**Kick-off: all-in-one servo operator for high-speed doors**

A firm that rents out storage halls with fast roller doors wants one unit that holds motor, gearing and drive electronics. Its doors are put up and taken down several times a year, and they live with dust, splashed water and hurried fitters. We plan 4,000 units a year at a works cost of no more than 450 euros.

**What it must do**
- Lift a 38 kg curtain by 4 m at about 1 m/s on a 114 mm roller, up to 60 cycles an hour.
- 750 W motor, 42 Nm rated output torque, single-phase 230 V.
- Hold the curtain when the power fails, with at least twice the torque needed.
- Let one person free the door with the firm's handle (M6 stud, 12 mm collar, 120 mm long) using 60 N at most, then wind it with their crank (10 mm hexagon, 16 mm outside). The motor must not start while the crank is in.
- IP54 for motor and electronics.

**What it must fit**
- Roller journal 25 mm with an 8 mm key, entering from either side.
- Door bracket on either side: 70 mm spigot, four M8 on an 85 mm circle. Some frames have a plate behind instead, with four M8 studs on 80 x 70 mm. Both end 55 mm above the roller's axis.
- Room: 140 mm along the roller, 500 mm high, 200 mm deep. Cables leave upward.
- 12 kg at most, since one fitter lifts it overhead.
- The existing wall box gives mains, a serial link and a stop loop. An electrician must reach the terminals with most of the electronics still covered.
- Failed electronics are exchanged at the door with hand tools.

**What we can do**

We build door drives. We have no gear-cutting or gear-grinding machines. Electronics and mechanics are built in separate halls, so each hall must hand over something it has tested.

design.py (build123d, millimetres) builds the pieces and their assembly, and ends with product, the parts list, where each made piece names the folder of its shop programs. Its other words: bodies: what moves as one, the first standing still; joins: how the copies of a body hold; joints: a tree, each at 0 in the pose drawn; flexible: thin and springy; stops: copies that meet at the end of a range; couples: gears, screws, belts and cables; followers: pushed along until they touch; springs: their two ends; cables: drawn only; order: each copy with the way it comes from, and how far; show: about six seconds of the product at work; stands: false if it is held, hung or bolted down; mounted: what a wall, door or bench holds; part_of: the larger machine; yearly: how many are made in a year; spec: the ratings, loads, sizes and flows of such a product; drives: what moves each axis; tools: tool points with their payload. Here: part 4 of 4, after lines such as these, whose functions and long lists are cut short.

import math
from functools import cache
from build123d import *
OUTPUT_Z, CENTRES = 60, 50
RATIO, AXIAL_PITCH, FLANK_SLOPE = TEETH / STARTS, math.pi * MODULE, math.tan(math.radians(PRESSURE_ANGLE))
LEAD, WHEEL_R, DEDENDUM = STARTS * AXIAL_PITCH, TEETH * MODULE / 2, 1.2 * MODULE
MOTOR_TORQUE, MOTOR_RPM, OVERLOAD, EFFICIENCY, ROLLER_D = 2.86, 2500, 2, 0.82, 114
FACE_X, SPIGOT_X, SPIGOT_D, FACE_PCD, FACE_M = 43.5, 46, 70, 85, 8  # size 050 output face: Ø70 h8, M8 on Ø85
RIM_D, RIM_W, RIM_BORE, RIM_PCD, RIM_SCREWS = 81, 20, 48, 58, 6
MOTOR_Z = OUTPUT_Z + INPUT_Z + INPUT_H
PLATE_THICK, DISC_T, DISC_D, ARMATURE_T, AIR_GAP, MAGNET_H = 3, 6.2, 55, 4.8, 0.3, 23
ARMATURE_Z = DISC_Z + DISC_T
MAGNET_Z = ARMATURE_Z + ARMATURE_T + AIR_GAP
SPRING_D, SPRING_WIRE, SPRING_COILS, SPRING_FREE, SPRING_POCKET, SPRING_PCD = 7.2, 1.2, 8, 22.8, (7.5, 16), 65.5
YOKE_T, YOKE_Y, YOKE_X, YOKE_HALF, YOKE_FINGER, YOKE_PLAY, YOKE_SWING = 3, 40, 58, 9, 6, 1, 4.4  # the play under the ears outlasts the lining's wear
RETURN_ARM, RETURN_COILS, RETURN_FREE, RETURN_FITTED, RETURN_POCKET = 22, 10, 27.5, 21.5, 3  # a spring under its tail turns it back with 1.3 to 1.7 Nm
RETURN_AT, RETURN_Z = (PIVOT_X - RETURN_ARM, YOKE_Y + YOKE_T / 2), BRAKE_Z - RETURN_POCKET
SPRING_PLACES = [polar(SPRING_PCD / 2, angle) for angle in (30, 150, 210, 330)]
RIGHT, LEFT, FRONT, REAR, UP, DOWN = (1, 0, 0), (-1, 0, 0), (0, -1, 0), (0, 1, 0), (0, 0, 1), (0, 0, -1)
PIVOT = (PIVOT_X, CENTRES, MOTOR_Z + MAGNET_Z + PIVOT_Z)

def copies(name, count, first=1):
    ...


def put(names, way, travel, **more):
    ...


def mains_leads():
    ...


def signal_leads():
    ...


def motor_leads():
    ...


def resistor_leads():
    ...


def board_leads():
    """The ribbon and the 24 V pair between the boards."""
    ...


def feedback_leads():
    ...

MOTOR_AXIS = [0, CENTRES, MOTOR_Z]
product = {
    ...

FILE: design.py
    # The friction disc turns with the rotor, and also floats along its hub
    "bodies": {
        "frame": ["Gear case-1"],
        "output": ["Output hub-1", "Wheel rim-1", *copies("Rim screw", RIM_SCREWS), *copies("Output bearing inner", 2)],
        "rotor": ["Worm-1", "Upper bearing inner-1", "Support ring-1", "Lower bearing inner-1", "Worm circlip-1", "Motor shaft-1", "Drive key-1", "Bearing 6204 inner-1", "Rotor-1",
                  "Rear bearing inner-1", "Brake key-1", "Brake hub-1", "Hub circlip-1", "Friction disc-1", "Encoder sleeve-1", "Encoder set screw-1"],
        "armature": ["Armature-1"],
        "yoke": ["Release yoke-1", "Release socket-1"],
    },
    # The reducer's four outer rings slide into H7 seats, and are shut in by shoulder and shim, by the flange's pilot and by a circlip.
    # Every screw of reducer, motor and brake, and the encoder's set screw, goes in with threadlocker
    # Of the pressed pairs, stator and rotor are shrunk, the stator with retaining compound, and the socket is clinched by a knurl and an undercut
    "joins": [
        *[[a, b, "press"] for a, b in (
            ("Output bearing inner-1", "Output hub-1"), ("Output bearing inner-2", "Output hub-1"), ("Output seal-1", "Gear case-1"), ("Output seal-2", "Bearing cover-1"),
            ("Upper bearing inner-1", "Worm-1"), ("Lower bearing inner-1", "Worm-1"), ("End cap-1", "Gear case-1"), ("Input seal-1", "Input flange-1"),
            ("Bearing 6204 inner-1", "Motor shaft-1"), ("Rear bearing inner-1", "Motor shaft-1"), ("Rotor-1", "Motor shaft-1"), ("Stator-1", "Motor body-1"), ("Motor seal-1", "Motor flange-1"),
            ("Bearing 6204 outer-1", "Motor flange-1"), ("Release socket-1", "Release yoke-1"), ("Crank plug-1", "Encoder cap-1"), ("Stop pin-1", "Magnet body-1"),
            *[(pin, "Rear shield-1") for pin in copies("Plate pin", 2)], *[(spacer, "Magnet body-1") for spacer in copies("Brake spacer", 3)])],
        ["Worm circlip-1", "Worm-1", "snap"], ["Bore circlip-1", "Gear case-1", "snap"], ["Hub circlip-1", "Motor shaft-1", "snap"], ["Lead bush-1", "Drive housing-1", "snap"],
        ["Rating plate-1", "Gear case-1", "glue"], ["Brake coil-1", "Magnet body-1", "glue"], ["Insulating sheet-1", "Drive housing-1", "glue"], ["Split seal-1", "Long cover-1", "glue"],
        ["Power module-1", "Power board-1", "solder"],
    ],
    "joints": [
        {"name": "output", "type": "hinge", "on": "frame", "moves": "output", "at": [0, 0, OUTPUT_Z], "axis": RIGHT},
        {"name": "rotor", "type": "hinge", "on": "frame", "moves": "rotor", "at": MOTOR_AXIS, "axis": UP},
        {"name": "brake", "type": "slide", "on": "frame", "moves": "armature", "at": [0, CENTRES, MOTOR_Z + ARMATURE_Z], "axis": UP, "range": [0, AIR_GAP]},
        {"name": "release", "type": "hinge", "on": "frame", "moves": "yoke", "at": PIVOT, "axis": FRONT, "range": [0, YOKE_SWING]},
    ],
    "couples": [{"follows": "rotor", "drive": "output", "ratio": -RATIO, "between": ["Worm-1", "Wheel rim-1"]}],
    # The M6 handle for the yoke's socket and the hand crank are loose tools
    "followers": [{"joint": "brake", "between": ["Armature-1", "Release yoke-1"], "toward": -1}],
    "stops": [{"joint": "brake", "at": 0, "between": ["Armature-1", "Friction disc-1"]}, {"joint": "brake", "at": AIR_GAP, "between": ["Armature-1", "Magnet body-1"]},
              {"joint": "release", "at": 0, "between": ["Release yoke-1", "Stop pin-1"]}],
    "springs": [{"copy": f"Brake spring-{k + 1}", "from": ["armature", [x, CENTRES + y, MOTOR_Z + ARMATURE_Z + ARMATURE_T]], "to": ["frame", [x, CENTRES + y, MOTOR_Z + MAGNET_Z + SPRING_POCKET[1]]]}
                for k, (x, y) in enumerate(SPRING_PLACES)]
    + [{"copy": "Return spring-1", "from": ["frame", [RETURN_AT[0], CENTRES + RETURN_AT[1], MOTOR_Z + RETURN_Z]], "to": ["yoke", [RETURN_AT[0], CENTRES + RETURN_AT[1], MOTOR_Z + RETURN_Z + RETURN_FITTED]]}],
    "drives": [{"joint": "output", "by": ["Stator-1", "Rotor-1"], "rated": round(MOTOR_TORQUE * RATIO * EFFICIENCY), "peak": round(OVERLOAD * MOTOR_TORQUE * RATIO * EFFICIENCY),
                "speed": MOTOR_RPM * 6 / RATIO, "brake": True}],
    "tools": [{"on": "Output hub-1", "at": [SPIGOT_X, -ROLLER_D / 2, OUTPUT_Z], "payload_kg": 38}],  # the curtain, where it leaves the door's roller
    # Mains: 230 V 5.5 A from the wall box, by the left gland, fuse F1 (T8A) and the filter. Earth has a stud of its own; from a second stud a core of the motor cable earths the motor.
    # Live rails: DC link 325 V 3 A from bridge D1, charged through a PTC that relay K1 then bridges, and bled to 60 V in two minutes; on its minus, from two isolating
    #   converters of the control board, 15 V 50 mA for the chopper, that relay and the 3.3 V logic, and 15 V 45 mA for the gates and the shorting relay K2.
    # Touchable rails, behind reinforced insulation: 24 V 0.9 A from converter PS1, by two cores to the control board, and from it 5 V 0.25 A for encoder and link.
    # Motor: 4 A, 8 A peak, from the 14 A power module, which trips at 12.6 A, by socket J2 and the motor cable; two Hall sensors read the phases. Its thermistor: the same cable, to J6.
    # Braking resistor: 3.8 A pulses from chopper Q1 by socket J3. Its thermal switch, on J7, drops K1, and the PTC then cuts the link off.
    # Feedback cable, to socket J2 of the control board: encoder (5 V, RS485), brake (24 V 0.63 A from Q1, with a clamp that lets it close fast) and crank switch.
    # A ribbon of 20 ways joins the boards. Inside the drive each lead ends in a keyed plug; these plugs are left out
    # Wall box: RS485 and its own 24 V stop loop, four cores by the right gland. Origin switch: three cores by the middle gland.
    # Stop: the wall box's button or the crank switch drops the control board's guided relay, which cuts the gates' supply and the brake's 24 V. The processor reads its second
    #   contact before each start, and closes it only on a new command. Without the gates' supply K2 shorts the phases, so that a curtain released by hand only creeps down.
    "cables": mains_leads() + signal_leads() + motor_leads() + resistor_leads() + board_leads() + feedback_leads(),
    "order": [
        {"put": ["Gear case-1"]},
        {"group": "wheel", "steps": [{"put": ["Output hub-1"]}, put("Wheel rim-1", LEFT, 65), put(copies("Rim screw", RIM_SCREWS), LEFT, 65),
                                     put(["Output bearing inner-1", "Output bearing outer-1"], RIGHT, 35), put(["Output bearing inner-2", "Output bearing outer-2"], LEFT, 35)]},
        put("@wheel", LEFT, 100),
        {"group": "cover", "steps": [{"put": ["Bearing cover-1"]}, put("Cover O-ring-1", RIGHT, 15), put("Shim-1", RIGHT, 20)]},
        put("@cover", LEFT, 35), put(copies("Cover screw", 8), LEFT, 25), put("Output seal-1", RIGHT, 15), put("Output seal-2", LEFT, 15),
        {"group": "worm", "steps": [{"put": ["Worm-1"]}, put(["Upper bearing inner-1", "Upper bearing outer-1"], UP, 45)]},
        put("@worm", UP, 120, lead=round(LEAD, 3), at=[0, CENTRES, OUTPUT_Z]),
        put("Support ring-1", DOWN, 35), put(["Lower bearing inner-1", "Lower bearing outer-1"], DOWN, 35),
        put("Worm circlip-1", DOWN, 20), put("Bore circlip-1", DOWN, 20), put("End cap-1", DOWN, 15),
        put("Rating plate-1", UP, 25),
        {"group": "input", "steps": [{"put": ["Input flange-1"]}, put("Flange O-ring-1", DOWN, 12)]},
        put("@input", UP, 35), put(copies("Flange screw", 4), UP, 35), put("Input seal-1", UP, 30), put("Plug ring-1", REAR, 35), put("Oil plug-1", REAR, 45),
        {"group": "shaft", "steps": [{"put": ["Motor shaft-1"]}, put("Rotor-1", UP, 180), put(["Bearing 6204 inner-1", "Bearing 6204 outer-1"], DOWN, 62),
                                     put(["Rear bearing inner-1", "Rear bearing outer-1"], UP, 100)]},

        {"group": "stator", "steps": [{"put": ["Motor body-1"]}, put(["Stator-1", "Winding-1"], UP, 95)]},
        {"group": "shield", "steps": [{"put": ["Rear shield-1"]}, put("Body O-ring-2", DOWN, 10), put(copies("Plate pin", 2), UP, 15)]},
        {"group": "release", "steps": [{"put": ["Release yoke-1"]}, put("Release socket-1", LEFT, 10)]},
        {"group": "armature", "steps": [{"put": ["Armature-1"]}, put("Dust band-1", DOWN, 15)]},  # the band is stretched over the ears
        # The brake is built with its poles up; once the spacers are pressed in, it is one unit.
        {"group": "brake", "steps": [{"put": ["Magnet body-1"]}, put("Brake coil-1", DOWN, 20), put(copies("Brake spring", 4), DOWN, 22), put("@armature", DOWN, 15),
                                     put(copies("Brake spacer", 3), DOWN, 25), put("@release", RIGHT, 85), put("Pivot screw-1", REAR, 30), put("Pivot screw-2", FRONT, 30), put("Stop pin-1", REAR, 30)]},
        {"group": "switch", "steps": [{"put": ["Switch bracket-1"]}, put("Crank switch-1", LEFT, 15), put(copies("Switch screw", 2), LEFT, 15)]},
        {"group": "motor", "steps": [
            {"put": ["Motor flange-1"]}, put("@shaft", UP, 65), put("Motor seal-1", DOWN, 48), put("Body O-ring-1", UP, 200),
            put("@stator", UP, 200), put("Wave washer-1", UP, 90), put("@shield", UP, 100), put(copies("Tie screw", 4), UP, 205),
            put("Cable outlet-1", FRONT, 20), put(copies("Outlet screw", 2), FRONT, 25), put("Earth lug-3", FRONT, 20), put("Earth washer-3", FRONT, 20), put("Earth screw-3", FRONT, 25),
            put("Brake key-1", FRONT, 55), put("Friction plate-1", UP, 85), put("Brake hub-1", UP, 85), put("Hub circlip-1", UP, 75),
            put("Friction disc-1", UP, 85), put("Return spring-1", UP, 85), put("@brake", UP, 85), put(copies("Brake screw", 3), UP, 95),
            put(["Encoder-1", "Encoder sleeve-1", "Encoder tether-1"], UP, 50), put(copies("Encoder screw", 2), UP, 55), put("Encoder set screw-1", RIGHT, 50),
            put("@switch", UP, 50), put(copies("Encoder screw", 2, 3), UP, 70), put("Cap seal-1", UP, 70), put("Cap grommet-1", UP, 70), put("Encoder cap-1", UP, 70),
            put(copies("Cap screw", 3), UP, 125), put("Drive key-1", FRONT, 55)]},
        put("@motor", UP, 45), {"put": copies("Motor screw", 2), "path": [[0, 0, 25], [30, 0, 0]]}, {"put": copies("Motor screw", 2, 3), "path": [[0, 0, 25], [-30, 0, 0]]},
        {"group": "power stage", "steps": [{"put": ["Power board-1"]}, put("Power module-1", REAR, 15)]},
        {"group": "long cover", "steps": [{"put": ["Long cover-1"]}, put("Split seal-1", UP, 10)]},
        # The drive is built, closed and tested by itself; four screws and two plugs join it to the motor.
        {"group": "drive", "steps": [
            {"put": ["Drive housing-1"]}, put(["Motor socket-1", "Feedback socket-1", "Lead bush-1"], REAR, 20), put("Braking resistor-1", REAR, 20), put(copies("Resistor screw", 2), REAR, 25),
            put("Insulating sheet-1", FRONT, 60), put("@power stage", FRONT, 60), put(copies("Module screw", 2), FRONT, 65), put(copies("Board screw", 3), FRONT, 55),
            put(copies("Standoff", 4), FRONT, 55), put("Control board-1", FRONT, 20), put(copies("Board screw", 4, 4), FRONT, 25),
            put(copies("Earth lug", 2), FRONT, 50), put(copies("Earth washer", 2), FRONT, 50), put(copies("Earth screw", 2), FRONT, 55),
            put([*copies("Large gland", 2), "Small gland-1"], UP, 15), put("Cover gasket-1", FRONT, 55),
            put("@long cover", FRONT, 55), put(copies("Front seal", 6), FRONT, 15), put(copies("Front screw", 6), FRONT, 25),
            put("Short cover-1", FRONT, 40), put(copies("Front seal", 4, 7), FRONT, 15), put(copies("Front screw", 4, 7), FRONT, 25)]},
        put("@drive", FRONT, 40), put(copies("Foot screw", 2), FRONT, 85), put(copies("Stay screw", 2), REAR, 110), put(["Motor plug-1", "Feedback plug-1"], REAR, 15),
        {"group": "shroud", "steps": [{"put": ["Shroud-1"]}, put("Shroud floor-1", DOWN, 25), put("Floor screw-1", (1, 1, 0), 12), put("Floor screw-2", (-1, 1, 0), 12)]},
        put("@shroud", REAR, 120), put("Thumb screw-1", RIGHT, 15), put(copies("Thumb screw", 2, 2), LEFT, 15), put("Crank plug-1", UP, 15),
    ],
    "show": [{"move": {"release": YOKE_SWING}, "seconds": 0.4}, {"move": {"output": 720}, "seconds": 2.4}, {"move": {"output": 0}, "seconds": 2.8}, {"move": {"release": 0}, "seconds": 0.4}],
    "spec": {"size": [None, 180, 440], "grams": 10000, "volts": 230, "watts": 750, "ip": 54,
             "mates": [["Gear case-1", "PCD 85"], ["Bearing cover-1", "PCD 85"]], "loads": [{"joint": "output", "newton_metres": 42}]},
}
